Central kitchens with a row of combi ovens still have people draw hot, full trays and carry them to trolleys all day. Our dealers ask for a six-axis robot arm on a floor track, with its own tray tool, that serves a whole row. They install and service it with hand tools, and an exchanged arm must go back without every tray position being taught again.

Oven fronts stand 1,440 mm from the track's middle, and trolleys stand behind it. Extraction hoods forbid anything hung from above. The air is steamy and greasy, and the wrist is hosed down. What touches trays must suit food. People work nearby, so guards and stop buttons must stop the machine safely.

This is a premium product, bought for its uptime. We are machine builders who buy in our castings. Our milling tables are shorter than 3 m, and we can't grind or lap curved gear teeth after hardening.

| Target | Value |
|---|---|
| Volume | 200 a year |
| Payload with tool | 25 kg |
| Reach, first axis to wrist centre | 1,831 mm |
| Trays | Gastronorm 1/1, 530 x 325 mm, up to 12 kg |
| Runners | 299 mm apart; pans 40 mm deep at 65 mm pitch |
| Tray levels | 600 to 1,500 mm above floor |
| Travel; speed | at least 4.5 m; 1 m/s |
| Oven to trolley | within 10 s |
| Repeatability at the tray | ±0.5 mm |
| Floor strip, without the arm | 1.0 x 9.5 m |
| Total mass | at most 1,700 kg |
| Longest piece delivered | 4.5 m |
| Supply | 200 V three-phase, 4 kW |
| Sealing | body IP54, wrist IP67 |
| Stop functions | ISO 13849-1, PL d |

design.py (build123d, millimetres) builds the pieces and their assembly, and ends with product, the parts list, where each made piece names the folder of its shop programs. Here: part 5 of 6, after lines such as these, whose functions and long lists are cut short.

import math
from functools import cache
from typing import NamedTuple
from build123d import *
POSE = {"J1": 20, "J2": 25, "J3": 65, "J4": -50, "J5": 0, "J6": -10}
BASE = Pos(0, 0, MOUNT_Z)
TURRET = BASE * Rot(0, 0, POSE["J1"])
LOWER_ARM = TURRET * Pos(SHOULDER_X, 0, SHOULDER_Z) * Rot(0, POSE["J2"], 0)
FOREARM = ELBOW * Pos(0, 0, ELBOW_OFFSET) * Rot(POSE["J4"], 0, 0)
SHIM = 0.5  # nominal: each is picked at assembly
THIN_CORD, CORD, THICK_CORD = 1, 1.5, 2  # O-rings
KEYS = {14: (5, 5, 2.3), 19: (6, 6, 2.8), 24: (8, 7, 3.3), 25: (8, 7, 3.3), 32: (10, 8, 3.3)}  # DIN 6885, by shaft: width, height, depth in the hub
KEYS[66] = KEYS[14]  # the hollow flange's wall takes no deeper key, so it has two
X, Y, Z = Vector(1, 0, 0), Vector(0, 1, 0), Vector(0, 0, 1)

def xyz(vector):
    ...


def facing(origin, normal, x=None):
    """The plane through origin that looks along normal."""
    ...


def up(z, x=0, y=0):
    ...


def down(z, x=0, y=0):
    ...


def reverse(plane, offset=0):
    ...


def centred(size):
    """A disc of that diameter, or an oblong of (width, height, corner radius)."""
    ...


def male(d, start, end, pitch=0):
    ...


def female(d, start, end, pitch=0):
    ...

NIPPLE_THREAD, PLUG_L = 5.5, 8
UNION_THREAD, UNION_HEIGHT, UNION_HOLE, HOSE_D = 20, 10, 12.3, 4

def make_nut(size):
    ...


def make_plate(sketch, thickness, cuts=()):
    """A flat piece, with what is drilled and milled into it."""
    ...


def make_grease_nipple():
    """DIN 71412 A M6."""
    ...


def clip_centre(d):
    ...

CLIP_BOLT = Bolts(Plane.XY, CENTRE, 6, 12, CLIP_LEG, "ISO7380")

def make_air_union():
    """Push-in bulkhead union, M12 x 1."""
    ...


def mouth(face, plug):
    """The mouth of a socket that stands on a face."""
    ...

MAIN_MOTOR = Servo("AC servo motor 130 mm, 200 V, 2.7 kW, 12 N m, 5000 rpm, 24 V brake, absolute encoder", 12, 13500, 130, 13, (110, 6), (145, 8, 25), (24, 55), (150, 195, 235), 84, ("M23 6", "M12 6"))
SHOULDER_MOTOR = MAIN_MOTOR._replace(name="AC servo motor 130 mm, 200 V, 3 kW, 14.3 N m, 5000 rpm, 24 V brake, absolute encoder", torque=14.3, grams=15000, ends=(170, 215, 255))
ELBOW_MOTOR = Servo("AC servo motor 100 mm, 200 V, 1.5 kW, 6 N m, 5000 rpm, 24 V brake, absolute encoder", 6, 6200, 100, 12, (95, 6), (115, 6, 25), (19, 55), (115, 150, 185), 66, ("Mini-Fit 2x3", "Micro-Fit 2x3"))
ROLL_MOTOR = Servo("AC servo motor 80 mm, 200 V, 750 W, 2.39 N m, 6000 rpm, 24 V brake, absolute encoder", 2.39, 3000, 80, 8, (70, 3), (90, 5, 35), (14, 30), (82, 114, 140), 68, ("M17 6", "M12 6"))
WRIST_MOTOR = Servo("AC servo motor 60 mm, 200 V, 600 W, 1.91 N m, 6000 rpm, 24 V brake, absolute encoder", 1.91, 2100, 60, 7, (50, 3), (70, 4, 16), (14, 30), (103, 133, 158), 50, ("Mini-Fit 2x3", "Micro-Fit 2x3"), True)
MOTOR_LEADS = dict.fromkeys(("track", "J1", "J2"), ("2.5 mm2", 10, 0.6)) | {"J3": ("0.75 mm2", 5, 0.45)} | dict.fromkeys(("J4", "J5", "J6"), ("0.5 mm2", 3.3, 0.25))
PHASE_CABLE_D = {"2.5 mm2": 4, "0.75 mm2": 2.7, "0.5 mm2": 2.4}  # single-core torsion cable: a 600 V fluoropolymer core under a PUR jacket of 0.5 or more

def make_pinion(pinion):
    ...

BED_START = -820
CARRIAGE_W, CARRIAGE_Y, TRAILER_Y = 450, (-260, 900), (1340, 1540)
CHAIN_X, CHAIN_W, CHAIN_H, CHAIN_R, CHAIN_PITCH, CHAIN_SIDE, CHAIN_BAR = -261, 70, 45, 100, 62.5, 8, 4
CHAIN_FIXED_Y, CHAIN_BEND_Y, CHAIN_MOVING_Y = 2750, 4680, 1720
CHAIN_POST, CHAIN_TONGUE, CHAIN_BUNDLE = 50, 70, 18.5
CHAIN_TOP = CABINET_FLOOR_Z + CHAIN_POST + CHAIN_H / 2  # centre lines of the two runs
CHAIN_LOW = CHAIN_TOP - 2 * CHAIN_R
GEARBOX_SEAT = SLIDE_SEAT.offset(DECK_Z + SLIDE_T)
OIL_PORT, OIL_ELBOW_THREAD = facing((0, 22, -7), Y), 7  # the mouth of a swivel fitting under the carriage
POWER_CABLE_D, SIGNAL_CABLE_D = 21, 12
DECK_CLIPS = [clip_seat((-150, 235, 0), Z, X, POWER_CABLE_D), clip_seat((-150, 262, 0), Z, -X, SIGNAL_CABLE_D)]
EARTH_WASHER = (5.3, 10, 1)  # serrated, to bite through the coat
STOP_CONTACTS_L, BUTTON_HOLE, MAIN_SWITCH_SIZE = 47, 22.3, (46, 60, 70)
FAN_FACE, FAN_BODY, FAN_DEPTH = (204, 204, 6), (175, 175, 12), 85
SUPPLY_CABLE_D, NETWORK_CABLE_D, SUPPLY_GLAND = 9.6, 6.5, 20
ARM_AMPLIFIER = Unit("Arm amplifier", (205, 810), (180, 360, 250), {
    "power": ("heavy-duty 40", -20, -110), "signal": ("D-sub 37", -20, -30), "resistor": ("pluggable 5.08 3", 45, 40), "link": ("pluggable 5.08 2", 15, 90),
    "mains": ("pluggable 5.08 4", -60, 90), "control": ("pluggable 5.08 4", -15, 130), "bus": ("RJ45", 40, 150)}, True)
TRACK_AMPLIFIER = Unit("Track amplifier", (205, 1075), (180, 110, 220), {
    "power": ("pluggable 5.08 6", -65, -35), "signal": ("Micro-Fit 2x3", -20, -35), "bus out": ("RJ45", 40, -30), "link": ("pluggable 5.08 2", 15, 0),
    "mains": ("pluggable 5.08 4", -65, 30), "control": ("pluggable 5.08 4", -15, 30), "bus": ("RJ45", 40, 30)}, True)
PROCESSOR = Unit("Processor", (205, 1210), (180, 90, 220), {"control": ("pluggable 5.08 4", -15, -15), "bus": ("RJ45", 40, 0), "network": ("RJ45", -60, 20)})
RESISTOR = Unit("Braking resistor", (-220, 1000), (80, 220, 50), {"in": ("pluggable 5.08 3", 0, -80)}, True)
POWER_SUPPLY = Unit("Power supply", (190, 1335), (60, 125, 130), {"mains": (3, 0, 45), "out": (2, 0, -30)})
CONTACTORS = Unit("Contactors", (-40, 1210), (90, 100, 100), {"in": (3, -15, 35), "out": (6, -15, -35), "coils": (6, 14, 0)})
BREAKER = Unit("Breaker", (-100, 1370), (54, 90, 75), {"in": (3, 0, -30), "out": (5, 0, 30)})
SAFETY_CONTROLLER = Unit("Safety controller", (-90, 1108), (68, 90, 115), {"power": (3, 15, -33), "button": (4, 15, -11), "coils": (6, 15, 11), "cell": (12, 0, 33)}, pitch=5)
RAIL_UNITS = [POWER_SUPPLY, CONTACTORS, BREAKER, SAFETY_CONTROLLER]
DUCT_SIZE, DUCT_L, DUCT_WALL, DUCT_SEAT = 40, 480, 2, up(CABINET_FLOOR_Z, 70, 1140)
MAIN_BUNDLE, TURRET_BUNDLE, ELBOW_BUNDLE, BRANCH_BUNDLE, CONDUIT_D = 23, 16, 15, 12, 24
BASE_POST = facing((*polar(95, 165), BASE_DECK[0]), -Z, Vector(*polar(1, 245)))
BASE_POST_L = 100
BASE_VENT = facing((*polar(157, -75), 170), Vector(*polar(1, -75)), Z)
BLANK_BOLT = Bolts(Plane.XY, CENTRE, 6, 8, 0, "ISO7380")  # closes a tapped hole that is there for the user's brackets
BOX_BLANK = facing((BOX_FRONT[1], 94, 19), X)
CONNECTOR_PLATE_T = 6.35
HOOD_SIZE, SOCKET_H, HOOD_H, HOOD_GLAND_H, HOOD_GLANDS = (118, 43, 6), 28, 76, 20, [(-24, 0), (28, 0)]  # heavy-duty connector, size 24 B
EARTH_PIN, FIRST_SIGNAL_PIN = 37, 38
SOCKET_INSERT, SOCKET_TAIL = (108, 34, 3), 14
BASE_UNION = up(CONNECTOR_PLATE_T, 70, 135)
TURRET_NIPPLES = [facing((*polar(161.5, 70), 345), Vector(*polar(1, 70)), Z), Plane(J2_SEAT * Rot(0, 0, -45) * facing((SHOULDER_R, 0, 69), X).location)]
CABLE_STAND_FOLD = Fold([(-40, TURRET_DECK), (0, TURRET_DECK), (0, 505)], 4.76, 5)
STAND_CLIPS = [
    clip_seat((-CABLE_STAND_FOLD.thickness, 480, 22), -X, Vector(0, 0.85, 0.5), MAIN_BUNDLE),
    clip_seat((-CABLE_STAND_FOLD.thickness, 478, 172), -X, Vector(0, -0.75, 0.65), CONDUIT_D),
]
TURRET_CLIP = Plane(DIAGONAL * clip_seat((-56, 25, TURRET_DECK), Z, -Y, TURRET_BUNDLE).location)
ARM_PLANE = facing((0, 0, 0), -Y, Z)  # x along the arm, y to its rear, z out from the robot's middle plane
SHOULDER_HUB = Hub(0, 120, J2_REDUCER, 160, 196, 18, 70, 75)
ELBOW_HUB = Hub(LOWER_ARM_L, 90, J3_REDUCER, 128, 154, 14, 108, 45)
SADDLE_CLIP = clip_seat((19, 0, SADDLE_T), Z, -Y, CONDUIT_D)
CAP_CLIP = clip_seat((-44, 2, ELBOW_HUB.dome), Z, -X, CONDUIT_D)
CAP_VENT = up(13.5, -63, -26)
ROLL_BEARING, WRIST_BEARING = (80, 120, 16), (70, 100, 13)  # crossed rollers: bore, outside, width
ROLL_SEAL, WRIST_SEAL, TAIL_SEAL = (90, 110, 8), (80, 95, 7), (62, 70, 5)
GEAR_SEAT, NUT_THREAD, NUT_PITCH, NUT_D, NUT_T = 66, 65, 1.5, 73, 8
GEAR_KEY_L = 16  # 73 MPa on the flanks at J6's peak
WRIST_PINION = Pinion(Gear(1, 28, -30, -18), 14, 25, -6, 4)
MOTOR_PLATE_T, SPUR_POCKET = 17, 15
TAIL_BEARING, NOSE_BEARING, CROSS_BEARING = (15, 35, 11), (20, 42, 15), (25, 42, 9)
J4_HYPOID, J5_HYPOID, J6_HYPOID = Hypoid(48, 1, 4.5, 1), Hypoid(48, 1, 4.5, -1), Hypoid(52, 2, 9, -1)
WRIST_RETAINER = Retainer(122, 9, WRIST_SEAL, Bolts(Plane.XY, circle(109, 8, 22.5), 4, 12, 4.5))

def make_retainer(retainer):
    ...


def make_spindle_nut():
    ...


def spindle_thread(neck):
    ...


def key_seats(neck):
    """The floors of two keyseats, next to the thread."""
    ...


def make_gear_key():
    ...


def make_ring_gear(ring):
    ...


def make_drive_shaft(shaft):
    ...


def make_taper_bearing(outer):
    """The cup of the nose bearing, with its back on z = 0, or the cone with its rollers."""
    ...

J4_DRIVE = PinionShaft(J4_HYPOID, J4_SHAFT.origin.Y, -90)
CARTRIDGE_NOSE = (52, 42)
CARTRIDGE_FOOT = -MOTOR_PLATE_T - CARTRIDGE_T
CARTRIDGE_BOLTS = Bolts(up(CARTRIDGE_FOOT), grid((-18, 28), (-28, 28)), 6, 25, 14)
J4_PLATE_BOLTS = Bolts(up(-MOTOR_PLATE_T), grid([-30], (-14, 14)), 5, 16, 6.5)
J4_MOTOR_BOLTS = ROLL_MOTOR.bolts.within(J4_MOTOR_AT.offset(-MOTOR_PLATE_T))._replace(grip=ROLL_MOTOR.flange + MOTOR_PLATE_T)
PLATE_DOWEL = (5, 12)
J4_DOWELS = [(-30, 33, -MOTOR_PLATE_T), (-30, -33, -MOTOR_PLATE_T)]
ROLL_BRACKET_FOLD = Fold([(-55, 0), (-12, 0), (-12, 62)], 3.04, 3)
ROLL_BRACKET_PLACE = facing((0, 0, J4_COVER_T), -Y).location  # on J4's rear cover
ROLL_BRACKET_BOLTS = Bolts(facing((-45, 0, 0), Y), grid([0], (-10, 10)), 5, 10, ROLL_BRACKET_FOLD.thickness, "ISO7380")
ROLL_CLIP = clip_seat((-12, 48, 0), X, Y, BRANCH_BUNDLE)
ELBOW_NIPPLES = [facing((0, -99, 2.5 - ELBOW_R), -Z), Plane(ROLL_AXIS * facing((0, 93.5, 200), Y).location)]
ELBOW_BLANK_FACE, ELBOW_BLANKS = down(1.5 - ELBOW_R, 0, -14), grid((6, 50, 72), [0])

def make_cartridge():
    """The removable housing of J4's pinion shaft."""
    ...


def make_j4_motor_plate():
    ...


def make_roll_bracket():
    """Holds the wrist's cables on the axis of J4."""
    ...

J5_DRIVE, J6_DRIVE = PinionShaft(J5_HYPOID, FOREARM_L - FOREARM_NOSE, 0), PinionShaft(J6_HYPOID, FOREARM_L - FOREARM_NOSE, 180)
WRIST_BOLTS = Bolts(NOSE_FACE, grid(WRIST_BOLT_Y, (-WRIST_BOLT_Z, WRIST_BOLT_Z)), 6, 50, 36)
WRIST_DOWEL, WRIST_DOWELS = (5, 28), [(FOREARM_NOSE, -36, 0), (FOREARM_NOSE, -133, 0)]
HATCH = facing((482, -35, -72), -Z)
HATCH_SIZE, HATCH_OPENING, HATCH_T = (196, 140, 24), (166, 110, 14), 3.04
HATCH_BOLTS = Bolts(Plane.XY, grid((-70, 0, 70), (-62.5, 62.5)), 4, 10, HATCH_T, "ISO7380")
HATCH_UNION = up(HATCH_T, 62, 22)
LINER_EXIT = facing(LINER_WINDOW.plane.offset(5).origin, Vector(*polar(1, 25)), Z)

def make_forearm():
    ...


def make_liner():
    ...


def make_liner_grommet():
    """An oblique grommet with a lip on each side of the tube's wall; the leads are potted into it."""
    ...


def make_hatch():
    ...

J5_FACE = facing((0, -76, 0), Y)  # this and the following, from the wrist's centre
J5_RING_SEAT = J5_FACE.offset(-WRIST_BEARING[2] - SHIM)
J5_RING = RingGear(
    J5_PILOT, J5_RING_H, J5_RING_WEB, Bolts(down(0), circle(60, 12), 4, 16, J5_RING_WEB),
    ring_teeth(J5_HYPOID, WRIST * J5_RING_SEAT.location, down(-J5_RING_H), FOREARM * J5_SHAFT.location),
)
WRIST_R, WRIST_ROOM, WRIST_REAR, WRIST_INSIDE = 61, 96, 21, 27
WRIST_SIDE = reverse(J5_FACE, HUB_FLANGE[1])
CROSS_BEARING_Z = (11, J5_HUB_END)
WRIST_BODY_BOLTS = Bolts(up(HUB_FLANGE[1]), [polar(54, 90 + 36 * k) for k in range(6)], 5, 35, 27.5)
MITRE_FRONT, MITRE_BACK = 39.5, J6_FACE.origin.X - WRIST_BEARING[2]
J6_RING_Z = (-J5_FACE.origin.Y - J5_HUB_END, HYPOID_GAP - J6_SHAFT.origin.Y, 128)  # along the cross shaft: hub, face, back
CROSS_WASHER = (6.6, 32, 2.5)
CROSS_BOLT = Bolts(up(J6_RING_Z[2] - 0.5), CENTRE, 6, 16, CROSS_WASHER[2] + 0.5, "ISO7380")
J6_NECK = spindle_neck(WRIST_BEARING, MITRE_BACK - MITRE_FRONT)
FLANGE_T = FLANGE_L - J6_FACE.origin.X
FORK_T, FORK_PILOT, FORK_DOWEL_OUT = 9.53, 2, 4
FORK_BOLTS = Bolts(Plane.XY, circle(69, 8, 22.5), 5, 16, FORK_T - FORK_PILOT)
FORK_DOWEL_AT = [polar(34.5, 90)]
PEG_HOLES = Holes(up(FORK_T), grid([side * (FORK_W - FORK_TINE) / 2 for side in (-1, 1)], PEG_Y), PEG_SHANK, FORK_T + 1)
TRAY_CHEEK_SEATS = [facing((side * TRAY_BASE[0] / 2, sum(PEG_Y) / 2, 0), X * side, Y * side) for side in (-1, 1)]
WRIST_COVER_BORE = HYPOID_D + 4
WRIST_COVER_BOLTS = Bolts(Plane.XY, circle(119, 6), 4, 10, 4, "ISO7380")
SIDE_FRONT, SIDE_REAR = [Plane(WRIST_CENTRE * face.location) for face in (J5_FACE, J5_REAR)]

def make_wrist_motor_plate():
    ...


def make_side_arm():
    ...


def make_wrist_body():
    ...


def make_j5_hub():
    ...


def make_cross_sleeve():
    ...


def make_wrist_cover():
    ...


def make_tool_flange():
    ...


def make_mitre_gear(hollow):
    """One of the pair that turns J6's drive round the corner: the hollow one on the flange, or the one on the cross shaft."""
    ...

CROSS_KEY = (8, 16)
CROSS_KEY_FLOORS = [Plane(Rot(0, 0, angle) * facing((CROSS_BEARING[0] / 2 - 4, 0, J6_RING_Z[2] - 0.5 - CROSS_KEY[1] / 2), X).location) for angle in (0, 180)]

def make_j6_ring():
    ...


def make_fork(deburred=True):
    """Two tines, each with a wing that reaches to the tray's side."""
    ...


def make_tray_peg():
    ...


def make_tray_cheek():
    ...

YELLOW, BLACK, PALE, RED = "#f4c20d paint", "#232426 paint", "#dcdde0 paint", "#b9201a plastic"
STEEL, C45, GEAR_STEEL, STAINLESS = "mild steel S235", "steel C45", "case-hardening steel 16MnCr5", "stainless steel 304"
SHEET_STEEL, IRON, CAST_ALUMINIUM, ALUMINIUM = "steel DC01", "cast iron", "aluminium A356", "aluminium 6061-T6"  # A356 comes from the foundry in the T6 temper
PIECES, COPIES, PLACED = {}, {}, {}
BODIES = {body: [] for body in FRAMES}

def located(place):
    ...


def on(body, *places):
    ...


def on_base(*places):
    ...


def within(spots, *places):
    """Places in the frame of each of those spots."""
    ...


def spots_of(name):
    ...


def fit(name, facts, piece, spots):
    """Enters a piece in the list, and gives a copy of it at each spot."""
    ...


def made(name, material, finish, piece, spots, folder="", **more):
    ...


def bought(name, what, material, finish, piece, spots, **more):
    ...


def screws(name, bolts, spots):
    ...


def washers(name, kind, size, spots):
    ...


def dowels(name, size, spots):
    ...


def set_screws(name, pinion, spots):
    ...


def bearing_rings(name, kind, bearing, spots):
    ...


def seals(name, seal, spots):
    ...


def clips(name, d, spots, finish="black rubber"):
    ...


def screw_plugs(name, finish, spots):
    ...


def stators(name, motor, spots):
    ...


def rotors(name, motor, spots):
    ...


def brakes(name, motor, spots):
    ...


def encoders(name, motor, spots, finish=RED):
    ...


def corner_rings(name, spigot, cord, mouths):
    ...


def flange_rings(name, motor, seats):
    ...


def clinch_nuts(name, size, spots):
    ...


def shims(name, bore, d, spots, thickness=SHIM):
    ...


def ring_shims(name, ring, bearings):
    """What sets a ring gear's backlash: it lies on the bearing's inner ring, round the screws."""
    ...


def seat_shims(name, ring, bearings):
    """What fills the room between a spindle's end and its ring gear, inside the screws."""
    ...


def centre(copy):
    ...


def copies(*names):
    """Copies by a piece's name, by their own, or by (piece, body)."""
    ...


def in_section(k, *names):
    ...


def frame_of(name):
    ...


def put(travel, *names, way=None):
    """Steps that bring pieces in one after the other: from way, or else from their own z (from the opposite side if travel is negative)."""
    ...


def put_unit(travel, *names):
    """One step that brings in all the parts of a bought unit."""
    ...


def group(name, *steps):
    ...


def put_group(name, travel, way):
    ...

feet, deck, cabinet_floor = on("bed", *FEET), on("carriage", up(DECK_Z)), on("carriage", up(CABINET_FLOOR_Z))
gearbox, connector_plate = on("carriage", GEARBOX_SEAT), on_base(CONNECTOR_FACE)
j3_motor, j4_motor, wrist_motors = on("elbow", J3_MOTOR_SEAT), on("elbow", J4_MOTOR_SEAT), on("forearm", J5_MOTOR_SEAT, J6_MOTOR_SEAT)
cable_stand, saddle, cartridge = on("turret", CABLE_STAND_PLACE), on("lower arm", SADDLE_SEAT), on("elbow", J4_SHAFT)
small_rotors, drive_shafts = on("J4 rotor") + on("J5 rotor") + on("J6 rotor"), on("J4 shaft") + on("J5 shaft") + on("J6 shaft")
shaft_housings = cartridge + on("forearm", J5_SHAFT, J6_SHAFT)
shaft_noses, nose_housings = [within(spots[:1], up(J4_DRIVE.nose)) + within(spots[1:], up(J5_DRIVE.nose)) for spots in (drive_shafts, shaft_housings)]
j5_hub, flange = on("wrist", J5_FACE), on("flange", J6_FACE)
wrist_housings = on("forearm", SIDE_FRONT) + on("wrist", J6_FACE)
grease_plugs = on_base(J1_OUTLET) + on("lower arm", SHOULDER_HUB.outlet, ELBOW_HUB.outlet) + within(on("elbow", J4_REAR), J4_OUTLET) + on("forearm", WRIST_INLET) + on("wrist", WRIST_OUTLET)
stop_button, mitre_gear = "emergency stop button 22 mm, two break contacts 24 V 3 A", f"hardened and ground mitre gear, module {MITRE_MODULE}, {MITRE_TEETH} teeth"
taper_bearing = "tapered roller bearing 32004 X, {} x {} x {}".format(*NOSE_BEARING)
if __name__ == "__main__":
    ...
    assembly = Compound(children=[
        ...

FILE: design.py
        *made("Roll bracket", STEEL, BLACK, make_roll_bracket(), within(spots_of("J4 cover"), ROLL_BRACKET_PLACE)),  # Roll bracket
        *screws("Roll bracket screw", ROLL_BRACKET_BOLTS, spots_of("Roll bracket")),  # Roll bracket screw
        *made("J4 cartridge", ALUMINIUM, BLACK, make_cartridge(), cartridge),  # J4 cartridge
        *screws("J4 cartridge screw", CARTRIDGE_BOLTS, cartridge),  # J4 cartridge screw
        *corner_rings("Cartridge O-ring", CARTRIDGE_NOSE[0], CORD, within(cartridge, up(CARTRIDGE_FOOT))),  # Cartridge O-ring
        *made("J4 motor plate", ALUMINIUM, BLACK, make_j4_motor_plate(), cartridge),  # J4 motor plate
        *dowels("J4 plate dowel", PLATE_DOWEL, within(cartridge, *[Pos(p) * Pos(0, 0, -PLATE_DOWEL[1] / 2) for p in J4_DOWELS])),  # J4 plate dowel
        *screws("J4 plate screw", J4_PLATE_BOLTS, cartridge),  # J4 plate screw
        *stators("J4 stator", ROLL_MOTOR, j4_motor),  # J4 stator
        *rotors("J4 rotor", ROLL_MOTOR, on("J4 rotor")),  # J4 rotor
        *brakes("J4 brake", ROLL_MOTOR, j4_motor),  # J4 brake
        *encoders("J4 encoder", ROLL_MOTOR, j4_motor, "black plastic"),  # J4 encoder
        *screws("J4 motor screw", J4_MOTOR_BOLTS, cartridge),  # J4 motor screw
        *flange_rings("J4 motor O-ring", ROLL_MOTOR, j4_motor),  # J4 motor O-ring
        *made("Motor pinion", GEAR_STEEL, "steel", make_pinion(WRIST_PINION), small_rotors),  # Motor pinion
        *set_screws("Motor pinion screw", WRIST_PINION, small_rotors),  # Motor pinion screw
        *made("J4 drive shaft", GEAR_STEEL, "steel", make_drive_shaft(J4_DRIVE), drive_shafts[:1]),  # J4 drive shaft
        *made("J5 drive shaft", GEAR_STEEL, "steel", make_drive_shaft(J5_DRIVE), drive_shafts[1:2]),  # J5 drive shaft
        *made("J6 drive shaft", GEAR_STEEL, "steel", make_drive_shaft(J6_DRIVE), drive_shafts[2:]),  # J6 drive shaft
        *bought("Nose bearing outer", taper_bearing, "bearing steel", "steel", make_taper_bearing(True), nose_housings),  # Nose bearing outer
        *bought("Nose bearing inner", taper_bearing, "bearing steel", "steel", make_taper_bearing(False), shaft_noses),  # Nose bearing inner
        *bearing_rings("Tail bearing outer", "angular contact ball", TAIL_BEARING, within(shaft_housings, up(-MOTOR_PLATE_T))),  # Tail bearing outer
        *bearing_rings("Tail bearing inner", "angular contact ball", TAIL_BEARING, within(drive_shafts, up(-MOTOR_PLATE_T))),  # Tail bearing inner
        *shims("Tail shim", 29, TAIL_BEARING[1] - 0.2, within(spots_of("Tail bearing outer"), up(TAIL_BEARING[2] + SHIM))),  # Tail shim

        *made("Forearm", CAST_ALUMINIUM, YELLOW, make_forearm(), on("forearm")),  # Forearm
        *made("Liner", ALUMINIUM, YELLOW, make_liner(), on("forearm")),  # Liner
        *bought("Liner grommet", f"oblique rubber grommet for a {BRANCH_BUNDLE} mm bundle", "rubber EPDM", "black rubber", make_liner_grommet(), on("forearm")),  # Liner grommet
        *made("Hatch", ALUMINIUM, YELLOW, make_hatch(), on("forearm", HATCH)),  # Hatch
        *screws("Hatch screw", HATCH_BOLTS, spots_of("Hatch")),  # Hatch screw
        *bought("Air union", f"push-in bulkhead fitting for {HOSE_D} mm hose, M12 x 1", "brass", "nickel", make_air_union(), within(connector_plate, BASE_UNION) + within(spots_of("Hatch"), HATCH_UNION), threads=[male(12, 0, -UNION_THREAD, 1)]),  # Air union
        *fit("Union nut", {"bought": "ISO4035 M12x1"}, make_nut(12), within(spots_of("Air union")[:1], down(-CONNECTOR_PLATE_T)) + within(spots_of("Air union")[1:], down(-HATCH_T))),  # Union nut
        *made("Wrist motor plate", ALUMINIUM, BLACK, make_wrist_motor_plate(), on("forearm")),  # Wrist motor plate
        *stators("Wrist stator", WRIST_MOTOR, wrist_motors),  # Wrist stator
        *rotors("Wrist rotor", WRIST_MOTOR, small_rotors[1:]),  # Wrist rotor
        *brakes("Wrist brake", WRIST_MOTOR, wrist_motors),  # Wrist brake
        *encoders("Wrist encoder", WRIST_MOTOR, wrist_motors),  # Wrist encoder
        *screws("Wrist motor screw", WRIST_MOTOR.bolts, wrist_motors),  # Wrist motor screw
        *flange_rings("Wrist motor O-ring", WRIST_MOTOR, wrist_motors),  # Wrist motor O-ring
        *made("Side arm", CAST_ALUMINIUM, BLACK, make_side_arm(), on("forearm")),  # Side arm
        *dowels("Wrist dowel", WRIST_DOWEL, on("forearm", *[facing(p, X).offset((MOTOR_PLATE_T - WRIST_DOWEL[1]) / 2) for p in WRIST_DOWELS])),  # Wrist dowel
        *screws("Wrist screw", WRIST_BOLTS, on("forearm")),  # Wrist screw
        *bearing_rings("Wrist bearing outer", "crossed roller", WRIST_BEARING, within(wrist_housings, up(-WRIST_BEARING[2]))),  # Wrist bearing outer
        *bearing_rings("Wrist bearing inner", "crossed roller", WRIST_BEARING, within(j5_hub + flange, up(-WRIST_BEARING[2]))),  # Wrist bearing inner
        *made("Wrist retainer", C45, "blackened steel", make_retainer(WRIST_RETAINER), wrist_housings),  # Wrist retainer
        *screws("Wrist retainer screw", WRIST_RETAINER.bolts, wrist_housings),  # Wrist retainer screw
        *corner_rings("Wrist retainer O-ring", WRIST_BEARING[1], THIN_CORD, wrist_housings),  # Wrist retainer O-ring
        *shims("Gear shim", GEAR_SEAT + 0.2, 78, spots_of("Wrist bearing inner")[1:]),  # Gear shim
        *seals("Wrist seal", WRIST_SEAL, within(wrist_housings, up(WRIST_RETAINER.thickness - WRIST_SEAL[2]))),  # Wrist seal
        *made("J5 hub", C45, "black chrome", make_j5_hub(), j5_hub),  # J5 hub
        *ring_shims("J5 ring shim", J5_RING, spots_of("Wrist bearing inner")[:1]),  # J5 ring shim
        *seat_shims("J5 seat shim", J5_RING, spots_of("Wrist bearing inner")[:1]),  # J5 seat shim
        *made("J5 hypoid ring", GEAR_STEEL, "steel", make_ring_gear(J5_RING), on("wrist", J5_RING_SEAT)),  # J5 hypoid ring
        *screws("J5 ring screw", J5_RING.bolts, spots_of("J5 hypoid ring")),  # J5 ring screw
        *bearing_rings("Cross bearing outer", "angular contact ball", CROSS_BEARING, within(j5_hub, *map(up, CROSS_BEARING_Z))),  # Cross bearing outer
        *bearing_rings("Cross bearing inner", "angular contact ball", CROSS_BEARING, on("cross shaft", *[down(-J5_FACE.origin.Y - z) for z in CROSS_BEARING_Z])),  # Cross bearing inner
        *made("Cross sleeve", C45, "steel", make_cross_sleeve(), on("cross shaft", down(-J5_FACE.origin.Y))),  # Cross sleeve
        *bought("Cross shaft", f"{mitre_gear}, with shaft", "steel", "steel", make_mitre_gear(False), on("cross shaft"), threads=CROSS_BOLT.taps().threads()),  # Cross shaft
        *bought("Cross key", "parallel key DIN 6885 B 8 x 7 x 16", "steel", "steel", make_plate(centred(CROSS_KEY), KEYS[CROSS_BEARING[0]][1]), on("cross shaft", *CROSS_KEY_FLOORS)),  # Cross key
        *shims("Cross shim", CROSS_BEARING[0] + 0.2, 32, on("cross shaft", up(J6_RING_Z[0] + SHIM))),  # Cross shim
        *made("J6 hypoid ring", GEAR_STEEL, "steel", make_j6_ring(), on("cross shaft")),  # J6 hypoid ring
        *washers("Cross washer", "shaft end washer", CROSS_WASHER, on("cross shaft", up(J6_RING_Z[2]))),  # Cross washer
        *screws("Cross screw", CROSS_BOLT, on("cross shaft")),  # Cross screw
        *made("Wrist cover", ALUMINIUM, BLACK, make_wrist_cover(), on("forearm", SIDE_REAR)),  # Wrist cover
        *screws("Wrist cover screw", WRIST_COVER_BOLTS, spots_of("Wrist cover")),  # Wrist cover screw
        *corner_rings("Wrist cover O-ring", WRIST_COVER_BORE, THIN_CORD, spots_of("Wrist cover")),  # Wrist cover O-ring
        *made("Wrist body", CAST_ALUMINIUM, BLACK, make_wrist_body(), on("wrist")),  # Wrist body
        *screws("Wrist body screw", WRIST_BODY_BOLTS, j5_hub),  # Wrist body screw
        *corner_rings("Wrist body O-ring", WRIST_ROOM, THIN_CORD, on("wrist", WRIST_SIDE)),  # Wrist body O-ring
        *bought("Flange gear", f"{mitre_gear}, bore {GEAR_SEAT}", "steel", "steel", make_mitre_gear(True), on("flange", Plane.YZ)),  # Flange gear
        *bought("Gear key", f"parallel key DIN 6885 A 5 x 5 x {GEAR_KEY_L}", "steel", "steel", make_gear_key(), within(flange, *key_seats(J6_NECK))),  # Gear key
        *made("Spindle nut", C45, "blackened steel", make_spindle_nut(), on("flange", Plane.YZ.offset(MITRE_FRONT)), threads=[female(NUT_THREAD, 0, -NUT_T, NUT_PITCH)]),  # Spindle nut
        *made("Tool flange", C45, "black chrome", make_tool_flange(), flange, threads=[spindle_thread(J6_NECK)]),  # Tool flange
        *made("Tray fork", STAINLESS, "stainless steel", make_fork(), within(flange, up(FLANGE_T - FORK_PILOT))),  # Tray fork
        *made("Tray peg", STAINLESS, "stainless steel", make_tray_peg(), within(spots_of("Tray fork"), *[Pos(*p) for p in PEG_HOLES.points])),  # Tray peg
        *made("Tray cheek", STAINLESS, "stainless steel", make_tray_cheek(), within(spots_of("Tray fork"), *TRAY_CHEEK_SEATS)),  # Tray cheek
        *dowels("Fork dowel", PLATE_DOWEL, within(flange, up(FLANGE_T + FORK_DOWEL_OUT - PLATE_DOWEL[1], *FORK_DOWEL_AT[0]))),  # Fork dowel
        *screws("Fork screw", FORK_BOLTS, within(flange, up(FLANGE_T))),  # Fork screw

        *bought("Grease nipple", "grease nipple DIN 71412 A M6", "steel", "zinc steel", make_grease_nipple(), on("turret", *TURRET_NIPPLES) + on("elbow", *ELBOW_NIPPLES), threads=[male(6, 0, -NIPPLE_THREAD)]),  # Grease nipple
        *screw_plugs("Grease plug", "zinc steel", grease_plugs),  # Grease plug
        *screw_plugs("Vent plug", "blackened steel", on_base(BASE_VENT) + on("lower arm", SHOULDER_HUB.vent, ELBOW_HUB.vent) + within(spots_of("Shoulder cap"), CAP_VENT)),  # Vent plug
        *screws("Blanking screw", BLANK_BOLT, on("elbow", *[ELBOW_BLANK_FACE * Pos(*p) for p in ELBOW_BLANKS]) + within(spots_of("Connector box"), BOX_BLANK)),  # Blanking screw
        *clips("Power clip", POWER_CABLE_D, within(deck, DECK_CLIPS[0])),  # Power clip
        *clips("Main clip", MAIN_BUNDLE, on_base(BASE_POST.offset(BASE_POST_L)) + within(cable_stand, STAND_CLIPS[0])),  # Main clip
        *clips("Turret clip", TURRET_BUNDLE, on("turret", TURRET_CLIP)),  # Turret clip
        *clips("Branch clip", BRANCH_BUNDLE, within(deck, DECK_CLIPS[1]) + within(spots_of("Roll bracket"), ROLL_CLIP)),  # Branch clip
        *clips("Conduit clip", CONDUIT_D, within(cable_stand, STAND_CLIPS[1]) + within(saddle, SADDLE_CLIP) + within(spots_of("Elbow cap"), CAP_CLIP), "zinc steel"),  # Conduit clip
        *screws("Clip screw", CLIP_BOLT, [spot for name in ("Main", "Turret", "Branch", "Conduit", "Power") for spot in spots_of(f"{name} clip")]),  # Clip screw
        *clinch_nuts("Clip nut", 6, within(cable_stand, *[reverse(clip, -CABLE_STAND_FOLD.thickness) for clip in STAND_CLIPS]) + within(spots_of("Roll bracket"), reverse(ROLL_CLIP, -ROLL_BRACKET_FOLD.thickness))),  # Clip nut
    ])

    def axis_of(name):
        return frame_of(name).z_dir

    def motor(kind, k=1):
        return put_unit(80, *[f"{kind} {part}-{k}" for part in ("stator", "rotor", "brake", "encoder")])

    def bearing(name, travel, k=1):
        return put_unit(travel, f"{name} outer-{k}", f"{name} inner-{k}")

    def from_the_side(name, travel, side, middle):
        return [{"put": [c], "path": [xyz(axis_of(c) * travel), xyz(side * math.copysign(200, side.dot(centre(c) - middle)))]} for c in copies(name)]

    def small_drive(kind, k, pinion):
        return group(f"J{pinion + 3} drive", motor(kind, k), put(-40, f"{kind} motor O-ring-{k}", f"Motor pinion-{pinion}"), put(10, f"Motor pinion screw-{pinion}"))

    def bed_section(k):
        return group(
            f"bed section {k + 1}",
            put(200, *in_section(k, "Long beam", "Short beam", "Rib", "Splice plate", *strips, "Ledge", "Short ledge"), way=Z),
            put(50, *in_section(k, "Foot"), way=-Z),
            put(150, *in_section(k, "Gusset", "Outrigger", "Levelling nut", "Levelling screw"), way=Z),
        ) + put_group(f"bed section {k + 1}", 400, Y)

    def pinion_shaft(k):
        return group(f"J{k + 3} pinion shaft", put(20, f"J{k + 3} drive shaft"), put(-60, f"Nose bearing inner-{k}"), bearing("Tail bearing", 15, k))

    def wound_in(axis, pair):
        """A pinion shaft is turned into mesh like a screw."""
        shaft = frame_of(f"{axis} drive shaft")
        return [put_group(f"{axis} pinion shaft", 160, shaft.z_dir)[0] | {"lead": pair.hand * pair.lead, "at": xyz(shaft.origin)}]

    strips = "Rail strip", "Short rail strip", "Rack strip", "Short rack strip"
    shoulder_axis, roll_axis, pitch_axis = axis_of("J2 reducer case"), axis_of("J4 spindle"), axis_of("J5 hub")
    order = [
        *put(30, "Floor pad"),
        *[step for k in range(3) for step in bed_section(k) + put(-40, *COPIES["Splice dowel"][2 * k + 2:2 * k + 4])],
        *put(70, *COPIES["Splice bolt"][4:-4], *COPIES["Splice nut"][4:-4]), *[step for c in COPIES["Shim pack"] for step in put(90, c, way=frame_of(c).x_dir)],
        *put(110, "Anchor", "Anchor washer", "Anchor nut", "Short rail", "Long rail", "Rail screw", "Rack", "Rack screw"),
        *put(100, "Trough", "Trough screw", "Lying energy chain", "Chain anchor screw", way=Z), *put(TRAILER_Y[1] - BED_START, "Guide block", way=-Y),
        *put(40, *COPIES["Splice dowel"][:2], "End plate-1"), *put(-40, "End plate-2"), *put(70, *[COPIES[name][k] for name in ("Splice bolt", "Splice nut") for k in range(-4, 4)]),
        *put(30, "Long track cover", "Short track cover", "Track cover screw"),
        *group("carriage", put(20, "Carriage plate"), put_unit(-30, "Felt pinion axle", "Felt pinion"), put(20, "Oil clip-1", "Oil clip screw-1")),
        *group("trailer", put(20, "Trailer plate"), put(-20, "Oil elbow"), put(20, "Oil clip-2", "Oil clip screw-2")),
        *put(60, "Buffer"), *put_group("carriage", 80, Z), *put_group("trailer", 80, Z),
        # Both pins are pressed in while the adapter plate lies on the press's table, so that no force passes through the guide blocks.
        *group("adapter", put(20, "Adapter plate"), put(60, "Base dowel", "Base diamond pin")),
        *put(60, "Block screw", "Striker", "Striker screw"), *put_group("adapter", 60, Z), *put(60, "Adapter screw", "Gearbox slide"),
        *group("track drive", put_unit(50, "Gearbox case", "Gearbox output", "Gearbox input"), put(-50, "Track pinion"), put(15, "Track pinion screw")),
        *put_group("track drive", 100, Z), *from_the_side("Gearbox screw", 45, Y, GEARBOX_SEAT.origin), *put(40, "Slide screw"),
        *group("cabinet", put(20, "Cabinet floor"), put(50, "Near panel", way=-Y), put(50, "Far panel", way=Y), put(10, "Hood nut", "Panel nut", "Panel seal", "Floor seal", "Service gasket"), put(20, "Supply gland", "Network gland", "Gland nut")),
        *put_group("cabinet", 250, Z), *motor("Main", 1), *put(30, ("Main motor screw", "carriage")),
        *put(30, "Cabinet screw", "Rack oiler", "Power grommet", "Signal grommet", "Chain post", "Stop button", "Switch handle"), *put(-30, "Stop contacts", "Main switch"), *put(100, "Fan", "Fan screw"),
        *put(100, "Travelling energy chain", way=Y), *put(20, "Chain screw"),
        *put(40, "Arm amplifier", "Track amplifier", "Processor", "Braking resistor", "Unit screw", "DIN rail", "DIN rail screw", "Power supply", "Contactors", "Breaker", "Safety controller"),
        *put(40, "Duct", "Duct screw", "Stop board post", "Stop board", "Stop board screw", "Tie post", *[f"{name}-{k}" for name in ("Earth lock washer", "Earth screw") for k in (5, 3, 2, 1)]),

        *group(
            "J1 gearing", put_unit(50, "J1 reducer case", "J1 reducer carrier", "J1 sun gear"), put(80, "J1 O-ring", "J1 ring"), put(40, "J1 case screw", "J1 wheel", "J1 wheel screw"), bearing("J1 bearing", 20),
        ),
        *group("base casting", put(20, "Base", "Deck plug", "J1 output O-ring"), put(20, "Rating plate", "Serial plate", way=-Y)),
        *group(
            "pedestal", put(50, "Turret", "Turret O-ring"), put_group("J1 gearing", 150, -Z), put(60, "J1 ring screw"), put_group("base casting", 60, -Z),
            put(60, "J1 output screw", "Cable tube O-ring"), put(-400, "Cable tube"), put(30, "Cable tube screw", "J1 seal", "Base post", "Main clip-1", "Clip screw-1"),
        ),

        *put_group("pedestal", 100, Z), *from_the_side("Base screw", 56, Y, BASE.position), *put(30, "Base stop", "Stop screw", "Connector box", "Connector box screw", "Main motor O-ring"),
        *group("J1 drive", motor("Main", 2), put(-60, "J1 pinion"), put(15, "J1 pinion screw")), *put_group("J1 drive", 100, Z),
        *group("J2 gearing", put_unit(50, "J2 reducer case", "J2 reducer carrier"), put(50, "J2 O-ring")), *put_group("J2 gearing", 80, -shoulder_axis), *put(40, "J2 case screw"),
        *group("J2 drive", motor("J2"), put(-60, "J2 sun gear"), put(50, "Sun gear screw-1")), *put_group("J2 drive", 120, shoulder_axis), *put(30, ("Main motor screw", "turret")),
        *group("stand", put(10, "Cable stand", ("Clip nut", "turret"))), *put_group("stand", 30, Z), *put(30, "Cable stand screw", "Eye bolt"),
        *group("arm casting", put(20, "Lower arm", "Hub O-ring", "Arm plug")), *put_group("arm casting", 60, -shoulder_axis),
        *put(100, "J2 screw ring", "J2 output screw", "Shoulder cap", "Shoulder cap screw", "Saddle", "Saddle screw"),

        *group("J3 gearing", put_unit(50, "J3 reducer case", "J3 reducer carrier"), put(50, "J3 O-ring")),
        *group("J3 drive", motor("J3"), put(-60, "J3 sun gear"), put(50, "Sun gear screw-2")),
        *group(
            "elbow unit", put(50, "Elbow"), put_group("J3 gearing", 80, -shoulder_axis), put(40, "J3 case screw"), put(100, "J3 motor O-ring"), put_group("J3 drive", 200, shoulder_axis), put(30, "J3 motor screw"),
            bearing("J4 bearing", 30), put(30, "J4 retainer O-ring", "J4 retainer", "J4 retainer screw", "J4 seal"), put(15, "Conduit gland", "Elbow gland", "Elbow drain"),
        ),
        *put_group("elbow unit", 60, shoulder_axis), *put(100, "J3 screw ring", "J3 output screw", "Elbow cap", "Elbow cap screw"),
        *group("forearm unit", put(50, "Forearm"), put(420, "Liner", way=-roll_axis), [{"put": ["Liner grommet-1"], "path": [xyz(frame_of("Liner").y_dir * -20), xyz(roll_axis * -300)]}], put(-30, "J4 spindle"), put(25, "Forearm screw")),
        *put_group("forearm unit", 160, roll_axis), *put(-120, "J4 seat shim", "J4 ring shim", "J4 hypoid ring", "Tail pipe"), *put(120, "J4 ring screw"),
        *put(25, "J4 cover O-ring", "J4 cover", "J4 cover screw", "Tail seal-1", way=-roll_axis),
        *group("bracket", put(10, "Roll bracket", ("Clip nut", "elbow"))), *put_group("bracket", 25, -roll_axis), *put(25, "Roll bracket screw"),
        *pinion_shaft(1), *group("cartridge", put(20, "J4 cartridge"), put(70, "Nose bearing outer-1"), put(20, "J4 plate dowel")),
        *put(70, "Cartridge O-ring"), *put_group("cartridge", 70, axis_of("J4 cartridge")), *put(40, "J4 cartridge screw"), *wound_in("J4", J4_HYPOID),
        *small_drive("J4", 1, 1), *group("J4 motor unit", put(20, "J4 motor plate"), put_group("J4 drive", 60, axis_of("J4 stator")), put(-30, "Tail shim-1")),
        *put_group("J4 motor unit", 40, axis_of("J4 stator")), *put(40, "J4 plate screw", "J4 motor screw"),
        *put(15, "Grease nipple", "Power clip", "Main clip-2", "Turret clip", "Branch clip", "Conduit clip", *COPIES["Clip screw"][1:]),

        *pinion_shaft(2), *pinion_shaft(3),
        *group("J6 spindle", put(20, "Tool flange"), put(-70, "Wrist seal-2", "Wrist retainer-2"), bearing("Wrist bearing", -60, 2), put(-50, "Gear shim"), put(10, "Gear key"), put(-50, "Flange gear", "Spindle nut")),
        *small_drive("Wrist", 1, 2), *small_drive("Wrist", 2, 3),
        *group("wrist motors", put(20, "Wrist motor plate"), put_group("J5 drive", 40, -roll_axis), put_group("J6 drive", 40, -roll_axis), put(20, "Wrist motor screw")),
        *group(
            "wrist unit", put(50, "Side arm"), bearing("Wrist bearing", 30), put(25, "Wrist retainer O-ring-1", "Wrist retainer-1", ("Wrist retainer screw", "forearm"), "Wrist seal-1"), put(60, "J5 hub"),
            put(-60, "J5 seat shim", "J5 ring shim", "J5 hypoid ring"), put(60, "J5 ring screw"), put(110, ("Nose bearing outer", "forearm")), bearing("Cross bearing", 30, 1), put(-60, "Cross sleeve"), bearing("Cross bearing", -50, 2),
            put(-100, "Cross shaft"), put(40, "Cross shim"), put(10, "Cross key"), wound_in("J5", J5_HYPOID), put_group("J6 pinion shaft", 160, -roll_axis),
            put(40, "J6 hypoid ring", "Cross washer", "Cross screw", "Wrist cover O-ring", "Wrist cover", "Wrist cover screw"),
            put(60, "Wrist body O-ring", "Wrist body", "Wrist body screw", way=pitch_axis), put(-70, "Tail seal-2"), put(20, "Wrist retainer O-ring-2"),
            put_group("J6 spindle", 80, axis_of("Tool flange")), put(20, ("Wrist retainer screw", "wrist")),
            put(-30, "Wrist dowel"), put(10, ("Tail shim", "forearm")), put_group("wrist motors", 50, -roll_axis),
        ),
        *put_group("wrist unit", 180, roll_axis), *put(250, "Wrist screw"),
        *group("fork", put(20, "Tray fork"), put(-20, "Tray peg"), put(20, "Tray cheek")), *put(30, "Fork dowel"), *put_group("fork", 30, axis_of("Tool flange")), *put(30, "Fork screw"),

        *group("connector panel", put(40, "Connector plate", "Base socket", "Base socket screw", "Battery box", "Battery box screw", "Air union-1", "Union nut-1"),
               put(40, "Earth lock washer-4", "Earth screw-4", "Backup board post", "Backup board", "Backup board screw")),
        *group("hatch", put(30, "Hatch", "Air union-2", "Union nut-2")),
        *put_group("connector panel", 50, -X), *put(30, "Connector plate screw", "Base plug"), *put_group("hatch", 40, axis_of("Hatch")), *put(15, "Hatch screw"),
        *put(30, "Shield post", "Elbow cover post"), *put(200, "Motor shield", "Shield washer", "Shield screw", "Elbow gasket", "Elbow cover", "Elbow cover washer", "Elbow cover screw"),
        *group("hood", put(20, "Cabinet hood"), put(10, "Outlet nut")), *put_group("hood", 550, Z), *put(40, "Air outlet", "Outlet screw"), *put(15, "Hood lock washer", "Hood screw", "Service cover", "Service lock washer", "Service screw", "Grease plug", "Vent plug", "Blanking screw"),
    ]

    def point(frame, *place):
        return xyz((located(frame) * Pos(*place)).position)

    def way_of(copy, way):
        return xyz(frame_of(copy).from_local_coords(way) - frame_of(copy).origin)

    def end(copy, by, face, **more):
        """A wire's end at a plane of that copy."""
        face = Plane(PLACED[copy][1] * face.location)
        return {"on": copy, "by": by, "at": xyz(face.origin), "out": xyz(face.z_dir), "row": xyz(face.x_dir), **more}

    def unit_end(unit, socket_name, **more):
        plug, x, y = unit.sockets[socket_name]
        copy, face = f"{unit.name}-1", up(unit.size[2], x, y)
        if unit in RAIL_UNITS:
            return end(copy, "ferrule", face, pitch=unit.pitch)
        return end(copy, plug, mouth(face, plug), keyed="coding pins" if plug.startswith("pluggable") else "labels", **more)

    def board_end(ref, board="Stop board-1"):
        return {"board": board, "ref": ref, "keyed": "coding pins"}

    def switch_end(side):
        return end("Main switch-1", "ferrule", down(-MAIN_SWITCH_SIZE[2], 0, 20 * side), pitch=12)

    def earth_end(k, out):
        return end(f"Earth lock washer-{k}", "ring M5", facing((0, 0, EARTH_WASHER[2]), out, Z))

    def motor_ends(axis, servo, kind, k=1, leave=None):
        """The power and encoder plugs of a motor; angled ones leave that way."""
        ends = {}
        for name, part, face, plug in zip(("power", "encoder"), ("brake", "encoder"), servo.sockets, servo.plugs):
            copy = f"{kind} {part}-{k}"
            angled = {"exit": way_of(copy, leave), "row": way_of(copy, leave.cross(X))} if leave else {}
            ends[f"{axis} {name}"] = end(copy, plug, mouth(face, plug), keyed="labels", fitted_in_place=servo.square < MAIN_MOTOR.square, **angled)
        return ends

    def hold(copy, at, along=Z):
        return {"by": copy, "at": point(frame_of(copy), *at), "along": way_of(copy, along)}

    def clip_hold(copy):
        sizes = {"Main": MAIN_BUNDLE, "Turret": TURRET_BUNDLE, "Branch": BRANCH_BUNDLE, "Conduit": CONDUIT_D, "Power": POWER_CABLE_D}
        return hold(copy, clip_centre(sizes[copy.split()[0]]), Y)

    def post_tie(k, at, along):
        return {"tie": f"Tie post-{k}", "at": point(frame_of(f"Tie post-{k}"), *at), "along": xyz(along)}

    def sleeved(*via):
        return {"via": via, "cover": "sleeve"}

    def wires(first, second, size, cores, pins=(1, 1)):
        """Single wires for cores of (net, colour, amps), counting the pins up at both ends."""
        return [[net, f"{first}.{pins[0] + k}", f"{second}.{pins[1] + k}", f"{size} {colour}", amps] for k, (net, colour, amps) in enumerate(cores)]

    def cable(kind, d, first, second, cores=(), pins=(1, 1)):
        listed = [[net, str(pins[0] + k), str(pins[1] + k), colour, amps] for k, (net, colour, amps) in enumerate(cores)]
        return {"kind": kind, "d": d, "from": first, "to": second} | ({"cores": listed} if cores else {})

    def lead(name, first, second, via, kind, d, cores=(), pins=(1, 1), after="Earth screw-1", **holds):
        """A harness that is one cable."""
        return {"name": name, "after": after, "ends": {"a": first, "b": second}, "holds": holds, "runs": [["a", *via, "b"]], "cables": [cable(kind, d, "a", "b", cores, pins)]}

    def phases(axis, size=""):
        return [(f"{axis} {phase}", colour + size, MOTOR_LEADS[axis][1]) for phase, colour in zip("UVW", ("red", "white", "black"))] + [("PE", "green-yellow" + size, 0)]

    def phase_cables(axis, pin):
        size = MOTOR_LEADS[axis][0]
        return [cable(f"1x{size.split()[0]} robot cable", PHASE_CABLE_D[size], "socket", f"{axis} power", [core], (pin + k, k + 1)) for k, core in enumerate(phases(axis)[:3])]

    def brake_cores(axis):
        return [(f"{axis} BRAKE+", "brown", MOTOR_LEADS[axis][2]), (f"{axis} BRAKE-", "blue", MOTOR_LEADS[axis][2])]

    def power_cores(axis):
        return phases(axis, f" {MOTOR_LEADS[axis][0]}") + brake_cores(axis)

    def encoder_cores(axis):
        return [(f"{axis} {net}", colour, 0.1) for net, colour in (("+5V", "red"), ("0V", "black"), ("DATA+", "white"), ("DATA-", "green"))]

    def mains(stage, amps=12):
        return [(f"{stage} L{k + 1}", colour, amps) for k, colour in enumerate(("brown", "black", "grey"))]

    def control_cores(amps, brake_amps):
        return [("+24VF", "red", amps), ("GND", "blue", amps), ("BRAKES", "orange", brake_amps), ("GND", "blue", brake_amps)]

    def hood_end(k):
        return end("Base plug-1", "heavy-duty 64", up(SOCKET_H + HOOD_H + HOOD_GLAND_H, *HOOD_GLANDS[k]), drawn="Base plug-1", on="Base socket-1", keyed="one hood, which fits one way only", **contacts)

    arm, earth, contacts = LOWER_ARM * ARM_PLANE.location, [("PE", "green-yellow", 0)], {"amps": 16, "mm2": 2.5}
    arm_harness = {
        "name": "Arm",
        "after": "Conduit clip-3",
        "ends": {
            "socket": end("Base socket-1", "heavy-duty 64", down(-SOCKET_TAIL), drawn="Base socket-1", on="Connector plate-1", **contacts),
            "backup": board_end("J2", "Backup board-1"),
            "earth": earth_end(4, X),
            "air in": end("Air union-1", "fitting", down(-UNION_THREAD)),
            "air out": end("Air union-2", "fitting", down(-UNION_THREAD)),
            **motor_ends("J1", MAIN_MOTOR, "Main", 2, -Z),
            **motor_ends("J2", SHOULDER_MOTOR, "J2", leave=Y),
            **motor_ends("J3", ELBOW_MOTOR, "J3"),
            **motor_ends("J4", ROLL_MOTOR, "J4", leave=-Z),
            **motor_ends("J5", WRIST_MOTOR, "Wrist", 1),
            **motor_ends("J6", WRIST_MOTOR, "Wrist", 2),
        },
        "holds": {
            "base": clip_hold("Main clip-1"), "stand": clip_hold("Main clip-2"), "turret": clip_hold("Turret clip-1"),
            "conduit": clip_hold("Conduit clip-1"), "saddle": clip_hold("Conduit clip-2"), "cap": clip_hold("Conduit clip-3"),
            "inlet": hold("Conduit gland-1", (0, 0, 10)), "outlet": hold("Elbow gland-1", (0, 0, 10)), "roll": clip_hold("Branch clip-2"), "forearm": hold("Liner grommet-1", LINER_EXIT.origin, LINER_EXIT.z_dir),
        },
        "runs": [
            sleeved("socket", 235, "base"), sleeved("backup", 265, "base"), ["air in", 255, "base"], ["socket", 90, "earth"],
            # Each phase is a jacketed cable of its own, thin enough for the twist: J1 asks 330 degrees a metre and J4 450, of the 500 that the thickest bears.
            # Through both joints the leads lie greased in a loose, closed PUR sleeve, so that each twists by itself.
            sleeved("base", 510, point(BASE, -10, 0, 170), point(BASE, 0, 0, 300), point(BASE, 0, 0, 400), "stand"),
            sleeved("stand", 190, "turret"), sleeved("turret", 235, "J1 power"), ["turret", 270, "J1 encoder"], sleeved("turret", 298, "J2 power"), ["turret", 283, "J2 encoder"],
            sleeved("stand", 180, "conduit"),
            {"cover": "conduit 18", "via": [
                "conduit", 850, point(TURRET, -140, -200, 340), point(TURRET, 0, -270, 270), point(TURRET, 180, -290, 400), point(arm, 20, -110, 280), "saddle", 668,
                "cap", 830, point(arm, 865, -23, 280), point(arm, 820, -140, 270), point(arm, 700, -190, 230), point(arm, 590, -140, 150), "inlet"]},
            sleeved("inlet", 165, "J3 power"), ["inlet", 210, "J3 encoder"], sleeved("inlet", 145, "outlet"),
            sleeved("outlet", 295, "J4 power"), ["outlet", 335, "J4 encoder"], sleeved("outlet", 135, "roll"), sleeved("roll", 445, "forearm"),
            ["forearm", 175, point(FOREARM, 560, 30, -40), point(FOREARM, 555, -30, -30), "air out"],
            *[["forearm", length, point(FOREARM, x, 25, side * 42), f"{axis} {plug}"] for axis, side in (("J5", 1), ("J6", -1)) for plug, length, x in (("power", 165, 590), ("encoder", 145, 570))],
        ],
        "wires": [
            wire for k, axis in enumerate(POSE) for wire in
            wires("socket", f"{axis} power", f"{MOTOR_LEADS[axis][0]} flex", earth, (6 * k + 4, 4))
            + wires("socket", f"{axis} power", "AWG24 flex", brake_cores(axis), (6 * k + 5, 5))
            + wires("backup", f"{axis} encoder", "AWG26 flex", [("BACKUP", "black", 0.001), ("GND", "black", 0.001)], (2 * k + 1, 5))
        ] + wires("socket", "earth", "2.5 mm2 flex", earth, (EARTH_PIN, 1)),
        "cables": [
            *[phase for k, axis in enumerate(POSE) for phase in phase_cables(axis, 6 * k + 1)],
            *[cable("4x0.14 screened robot cable", 3.4, "socket", f"{axis} encoder", encoder_cores(axis), (FIRST_SIGNAL_PIN + 4 * k, 1)) for k, axis in enumerate(POSE)],
            cable("black PU hose 4x2.5", HOSE_D, "air in", "air out"),
        ],
    }
    station_nets = ("TEST_A", "TEST_B", "STOP_A", "STOP_B", "GUARD_A", "GUARD_B", "ENABLE_A", "ENABLE_B", "AUTO", "TEACH", "RESET", "LAMP")
    tongue = CHAIN_TONGUE - 8
    in_chain = round(2 * (CHAIN_BEND_Y + tongue) - CHAIN_FIXED_Y - CHAIN_MOVING_Y + math.pi * CHAIN_R)
    supply_harness = {
        "name": "Supply",
        "after": "Earth screw-1",
        "ends": {
            "cell": {"by": "open", "at": [CHAIN_X, CHAIN_FIXED_Y - tongue - 120, CHAIN_LOW], "out": xyz(Y)},
            "jacket": {"by": "strip", "body": "carriage", "at": [-135, 1275, 420], "along": xyz((X + Y + Z).normalized())},
            "switch": switch_end(-1), "earth": earth_end(1, -Y), "guards": unit_end(SAFETY_CONTROLLER, "cell"), "network": unit_end(PROCESSOR, "network", fitted_in_place=True),
        },
        "holds": {
            "fixed": hold("Lying energy chain-1", (CHAIN_X, CHAIN_FIXED_Y - tongue, CHAIN_LOW), Y),
            "moving": hold("Travelling energy chain-1", (CHAIN_X, CHAIN_MOVING_Y - tongue, CHAIN_TOP), Y),
            "post": post_tie(3, (0, -10, 110), X),
            **{f"{name} gland": hold(copy, (0, 0, 10)) for name, copy in zip(("mains", "guard", "network"), copies("Supply gland", "Network gland"))},
        },
        "runs": [
            ["cell", 120, "fixed"], {"via": ["fixed", in_chain, "moving"], "chain": True},
            ["moving", 119, "mains gland", 320, [-262, 1330, 390], "post", 74, "jacket"], sleeved("jacket", 315, "switch"), ["jacket", 210, "earth"],
            ["moving", 125, "guard gland", 600, [-280, 1300, 400], [-140, 1180, 520], "guards"], ["moving", 125, "network gland", 640, [-200, 1350, 450], [-20, 1270, 560], "network"],
        ],
        "wires": wires("jacket", "switch", "2.5 mm2", mains("Supply")) + wires("jacket", "earth", "2.5 mm2", earth, (4, 1)),
        "cables": [
            cable("4x2.5 chain cable", SUPPLY_CABLE_D, "cell", "jacket", mains("Supply") + earth),
            cable("12x0.5 screened chain cable", SUPPLY_CABLE_D, "cell", "guards", [(net, "black", 0.02) for net in station_nets], (5, 1)),
            cable("Cat6 chain cable", NETWORK_CABLE_D, "cell", "network"),
        ],
    }

    control_harness = {
        "name": "Control",
        "after": "Stop board screw-1",
        "ends": {
            **{ref: board_end(ref) for ref in ("J1", "J2", "J3", "J4", "J5", "J6")},
            **{f"safety {name}": unit_end(SAFETY_CONTROLLER, name) for name in ("power", "button", "coils")},
            "24 V": unit_end(POWER_SUPPLY, "out"), "button": end("Stop contacts-1", "ferrule", facing((0, 0, -STOP_CONTACTS_L), -Z, Y), pitch=9), "coils": unit_end(CONTACTORS, "coils"),
            "arm": unit_end(ARM_AMPLIFIER, "control"), "track": unit_end(TRACK_AMPLIFIER, "control"), "processor": unit_end(PROCESSOR, "control"),
            "fan": end("Fan-1", "ferrule", down(-FAN_DEPTH, -70, 70), pitch=5),
        },
        "holds": {f"duct {k + 1}": {"body": "carriage", "at": point(DUCT_SEAT, 0, y, 25), "along": xyz(Y)} for k, y in enumerate((-170, -70, 30, 150))},
        "runs": [
            {"via": ["duct 1", 102, "duct 2", 102, "duct 3", 122, "duct 4"], "in": "Duct-1", "dressed": True},
            *[{"via": [f"duct {k}", length, name], "cover": "ties"} for k, length, name in (
                (1, 170, "J4"), (1, 130, "J5"), (1, 95, "J6"), (1, 410, "arm"), (2, 100, "J1"), (2, 125, "J2"), (2, 165, "J3"), (2, 345, "track"), (2, 210, "safety power"),
                (3, 225, "safety button"), (3, 220, "safety coils"), (3, 160, "coils"), (3, 375, "processor"), (4, 200, "24 V"), (4, 395, "button"), (4, 320, "fan"))],
        ],
        "wires": [
            *wires("24 V", "J1", "1.5 mm2", [("+24V", "red", 7), ("GND", "blue", 7)]),
            *wires("J2", "safety power", "1 mm2", [("+24VF", "red", 3.5), ("GND", "blue", 0.5), ("BRAKES", "orange", 3)]),
            *wires("safety button", "button", "1 mm2", [(net, "orange", 0.02) for net in ("TEST_A", "BUTTON_A", "TEST_B", "BUTTON_B")]),
            *wires("safety coils", "coils", "1 mm2", [("COIL_A", "orange", 0.15), ("GND", "blue", 0.15), ("COIL_B", "orange", 0.15), ("GND", "blue", 0.15), ("TEST_A", "orange", 0.02), ("FEEDBACK", "orange", 0.02)]),
            *wires("J3", "fan", "1 mm2", [("FAN", "red", 0.35), ("GND", "blue", 0.35)]),
            *wires("J4", "arm", "1 mm2", control_cores(0.8, 2.4)),
            *wires("J5", "track", "1 mm2", control_cores(0.3, 0.6)),
            *wires("J6", "processor", "1 mm2", control_cores(1.6, 0.01)),
        ],
    }

    switch_harness = {
        "name": "Switch leads",
        "after": "Earth screw-1",
        "ends": {"switch": switch_end(1), "breaker": unit_end(BREAKER, "in")},
        "runs": [sleeved("switch", 290, "breaker")],
        "wires": wires("switch", "breaker", "2.5 mm2", mains("Isolated")),
    }

    breaker_harness = {
        "name": "Breaker leads",
        "after": "Earth screw-1",
        "ends": {"breaker": unit_end(BREAKER, "out"), "contactors": unit_end(CONTACTORS, "in"), "power supply": unit_end(POWER_SUPPLY, "mains"), "earth": earth_end(2, X)},
        "runs": [sleeved("breaker", 215, "contactors"), sleeved("breaker", 385, "power supply"), ["power supply", 265, "earth"]],
        "wires": wires("breaker", "contactors", "2.5 mm2", mains("Fused")) + wires("breaker", "power supply", "2.5 mm2", mains("Fused", 1.5)[:2], (4, 1)) + wires("earth", "power supply", "2.5 mm2", earth, (1, 3)),
    }
    amplifier_harness = {
        "name": "Amplifier supply",
        "after": "Earth screw-1",
        "ends": {"contactors": unit_end(CONTACTORS, "out"), "earth": earth_end(3, -X), "arm": unit_end(ARM_AMPLIFIER, "mains"), "track": unit_end(TRACK_AMPLIFIER, "mains")},
        "holds": {"post": post_tie(2, (0, -12, 180), X)},
        "runs": [sleeved("contactors", 130, "post", 175, "track"), ["earth", 235, "post"], sleeved("post", 345, "arm")],
        "wires": [
            wire for unit, amps, pin in (("arm", 8, 1), ("track", 4, 4)) for wire in
            wires("contactors", unit, "2.5 mm2", mains("Switched", amps), (pin, 1)) + wires("earth", unit, "2.5 mm2", earth, (1, 4))
        ],
    }
    track_harness = {
        "name": "Track motor",
        "after": "Earth screw-1",
        "ends": {"power": unit_end(TRACK_AMPLIFIER, "power"), "signal": unit_end(TRACK_AMPLIFIER, "signal"), **motor_ends("track", MAIN_MOTOR, "Main", 1, Y)},
        "holds": {"post": post_tie(1, (14, 0, 190), Y)},
        "runs": [["power", 260, "post", 235, "track power"], ["signal", 260, "post"], ["post", 275, "track encoder"]],
        "cables": [
            cable("6x0.5 cable", 10.5, "power", "track power", power_cores("track")),
            cable("6x0.14 screened cable", 5, "signal", "track encoder", encoder_cores("track") + [("track BACKUP+", "pink", 0.001), ("track BACKUP-", "grey", 0.001)]),
        ],
    }
    # 200 V three-phase, 12 A: from the cell through the energy chain (Supply), the main switch (Switch leads), the 16 A breaker (Breaker leads) and two contactors to both amplifiers (Amplifier supply).
    # 280 to 400 V DC: the amplifiers share their link (DC link), so that all seven axes brake into one earthed resistor (Resistor).
    # 24 V, 10 A: from the power supply through the stop board's 8 A fuse to the processor, the amplifiers' logic, the safety controller and the fan (Control).
    # 24 V brakes, 3 A, and contactor coils: from the safety controller's guided contacts. A stop button, an open guard or a cross short drops them, and they stay off
    #   until the reset outside the cell is pressed and let go, with both contactors' mirror contacts shut. With the key at TEACH, the pendant's enabling switch stands for the guards.
    # The cell's fixed station, with its stop button, reset, key and pendant, is left out; Supply reaches it.
    # The fan blows filtered air in under the roof, and out by a filtered outlet on each side, with 600 W of heat.
    # 5 V, 0.1 A each: from the amplifiers to the encoders. 6 V backup: from the battery box through the backup board to the arm's encoders.
    # Earth: the cabinet's floor, the base's connector plate and the bed each have a screw of their own; each motor has a core, and the hood has serrated washers.
    # J1 to J6, motor, brake and encoder: arm amplifier, by Robot power, Robot signal and Arm. Track: track amplifier, by Track motor.
    harnesses = [
        supply_harness, switch_harness, breaker_harness, amplifier_harness, control_harness, track_harness, arm_harness,
        lead("Track bus", unit_end(PROCESSOR, "bus"), unit_end(TRACK_AMPLIFIER, "bus"), [200], "Cat6 patch cable", 5.5),
        lead("Arm bus", unit_end(TRACK_AMPLIFIER, "bus out"), unit_end(ARM_AMPLIFIER, "bus"), [200], "Cat6 patch cable", 5.5),
        lead("Resistor", unit_end(ARM_AMPLIFIER, "resistor"), unit_end(RESISTOR, "in"), [415, "post", 205], "3x1.5 silicone cable", 7.5, [("DC+", "brown", 5), ("DUMP", "blue", 5), *earth], post=post_tie(4, (0, -10, 190), X)),
        lead("DC link", unit_end(ARM_AMPLIFIER, "link"), unit_end(TRACK_AMPLIFIER, "link"), [240], "2x2.5 silicone cable", 8.5, [("DC+", "brown", 5), ("DC-", "blue", 5)]),
        lead(
            "Oil hose", end("Oil elbow-1", "fitting", OIL_PORT), end("Felt pinion axle-1", "fitting", OIL_PORT), [111, "trailer", 481, "carriage", 88], "PU hose 4x2.5", HOSE_D,
            after="Oil clip screw-1", carriage=hold("Oil clip-1", clip_centre(HOSE_D), Y), trailer=hold("Oil clip-2", clip_centre(HOSE_D), Y),
        ),
        lead(
            "Robot power", unit_end(ARM_AMPLIFIER, "power", fitted_in_place=True, **contacts), hood_end(0), [640, [120, 680, 700], [65, 670, 560], [75, 640, 350], "wall", 495, [40, 340, 305], "deck", 530, [-380, 220, 330], [-470, 140, 410]],
            "37x0.5 robot cable", POWER_CABLE_D, [core for axis in POSE for core in power_cores(axis)] + [("PE", "green-yellow 2.5 mm2", 0)], after="Base plug-1", wall=hold("Power grommet-1", (0, 0, 1)), deck=clip_hold("Power clip-1"),
        ),
        lead(
            "Robot signal", unit_end(ARM_AMPLIFIER, "signal", fitted_in_place=True), hood_end(1), [685, [130, 780, 680], [75, 770, 520], [25, 660, 345], "wall", 430, [0, 370, 300], "deck", 580, [-400, 240, 320], [-490, 110, 400]],
            "24x0.14 screened cable", SIGNAL_CABLE_D, [core for axis in POSE for core in encoder_cores(axis)], (1, FIRST_SIGNAL_PIN), "Base plug-1", wall=hold("Signal grommet-1", (0, 0, 1)), deck=clip_hold("Branch clip-1"),
        ),
        {
            "name": "Bed earth", "after": "Earth screw-5", "ends": {"bed": earth_end(5, -Y), "building": {"by": "open", "at": [-230, BED_START - 25, 5], "out": xyz(X)}},
            "runs": [["bed", 130, "building"]], "wires": wires("bed", "building", "6 mm2", earth),
        },
        {
            "name": "Battery leads", "after": "Backup board screw-1", "ends": {"cells": end("Battery box-1", "lead", down(0)), "board": board_end("J1", "Backup board-1")},
            "runs": [{"via": ["cells", 150, "board"], "cover": "twisted"}], "wires": wires("cells", "board", "AWG24", [("CELLS", "red", 0.01), ("GND", "black", 0.01)]),
        },
    ]

    oven_x, oven_y, oven_z = 800, 450, 1270
    trolley_turn, trolley_reach, trolley_y, trolley_z = -160, 900, -350, 1120

    product = {
        "name": "Six-axis robot on a linear track",
        "yearly": 200,
        "pieces": PIECES,
        "bodies": BODIES,
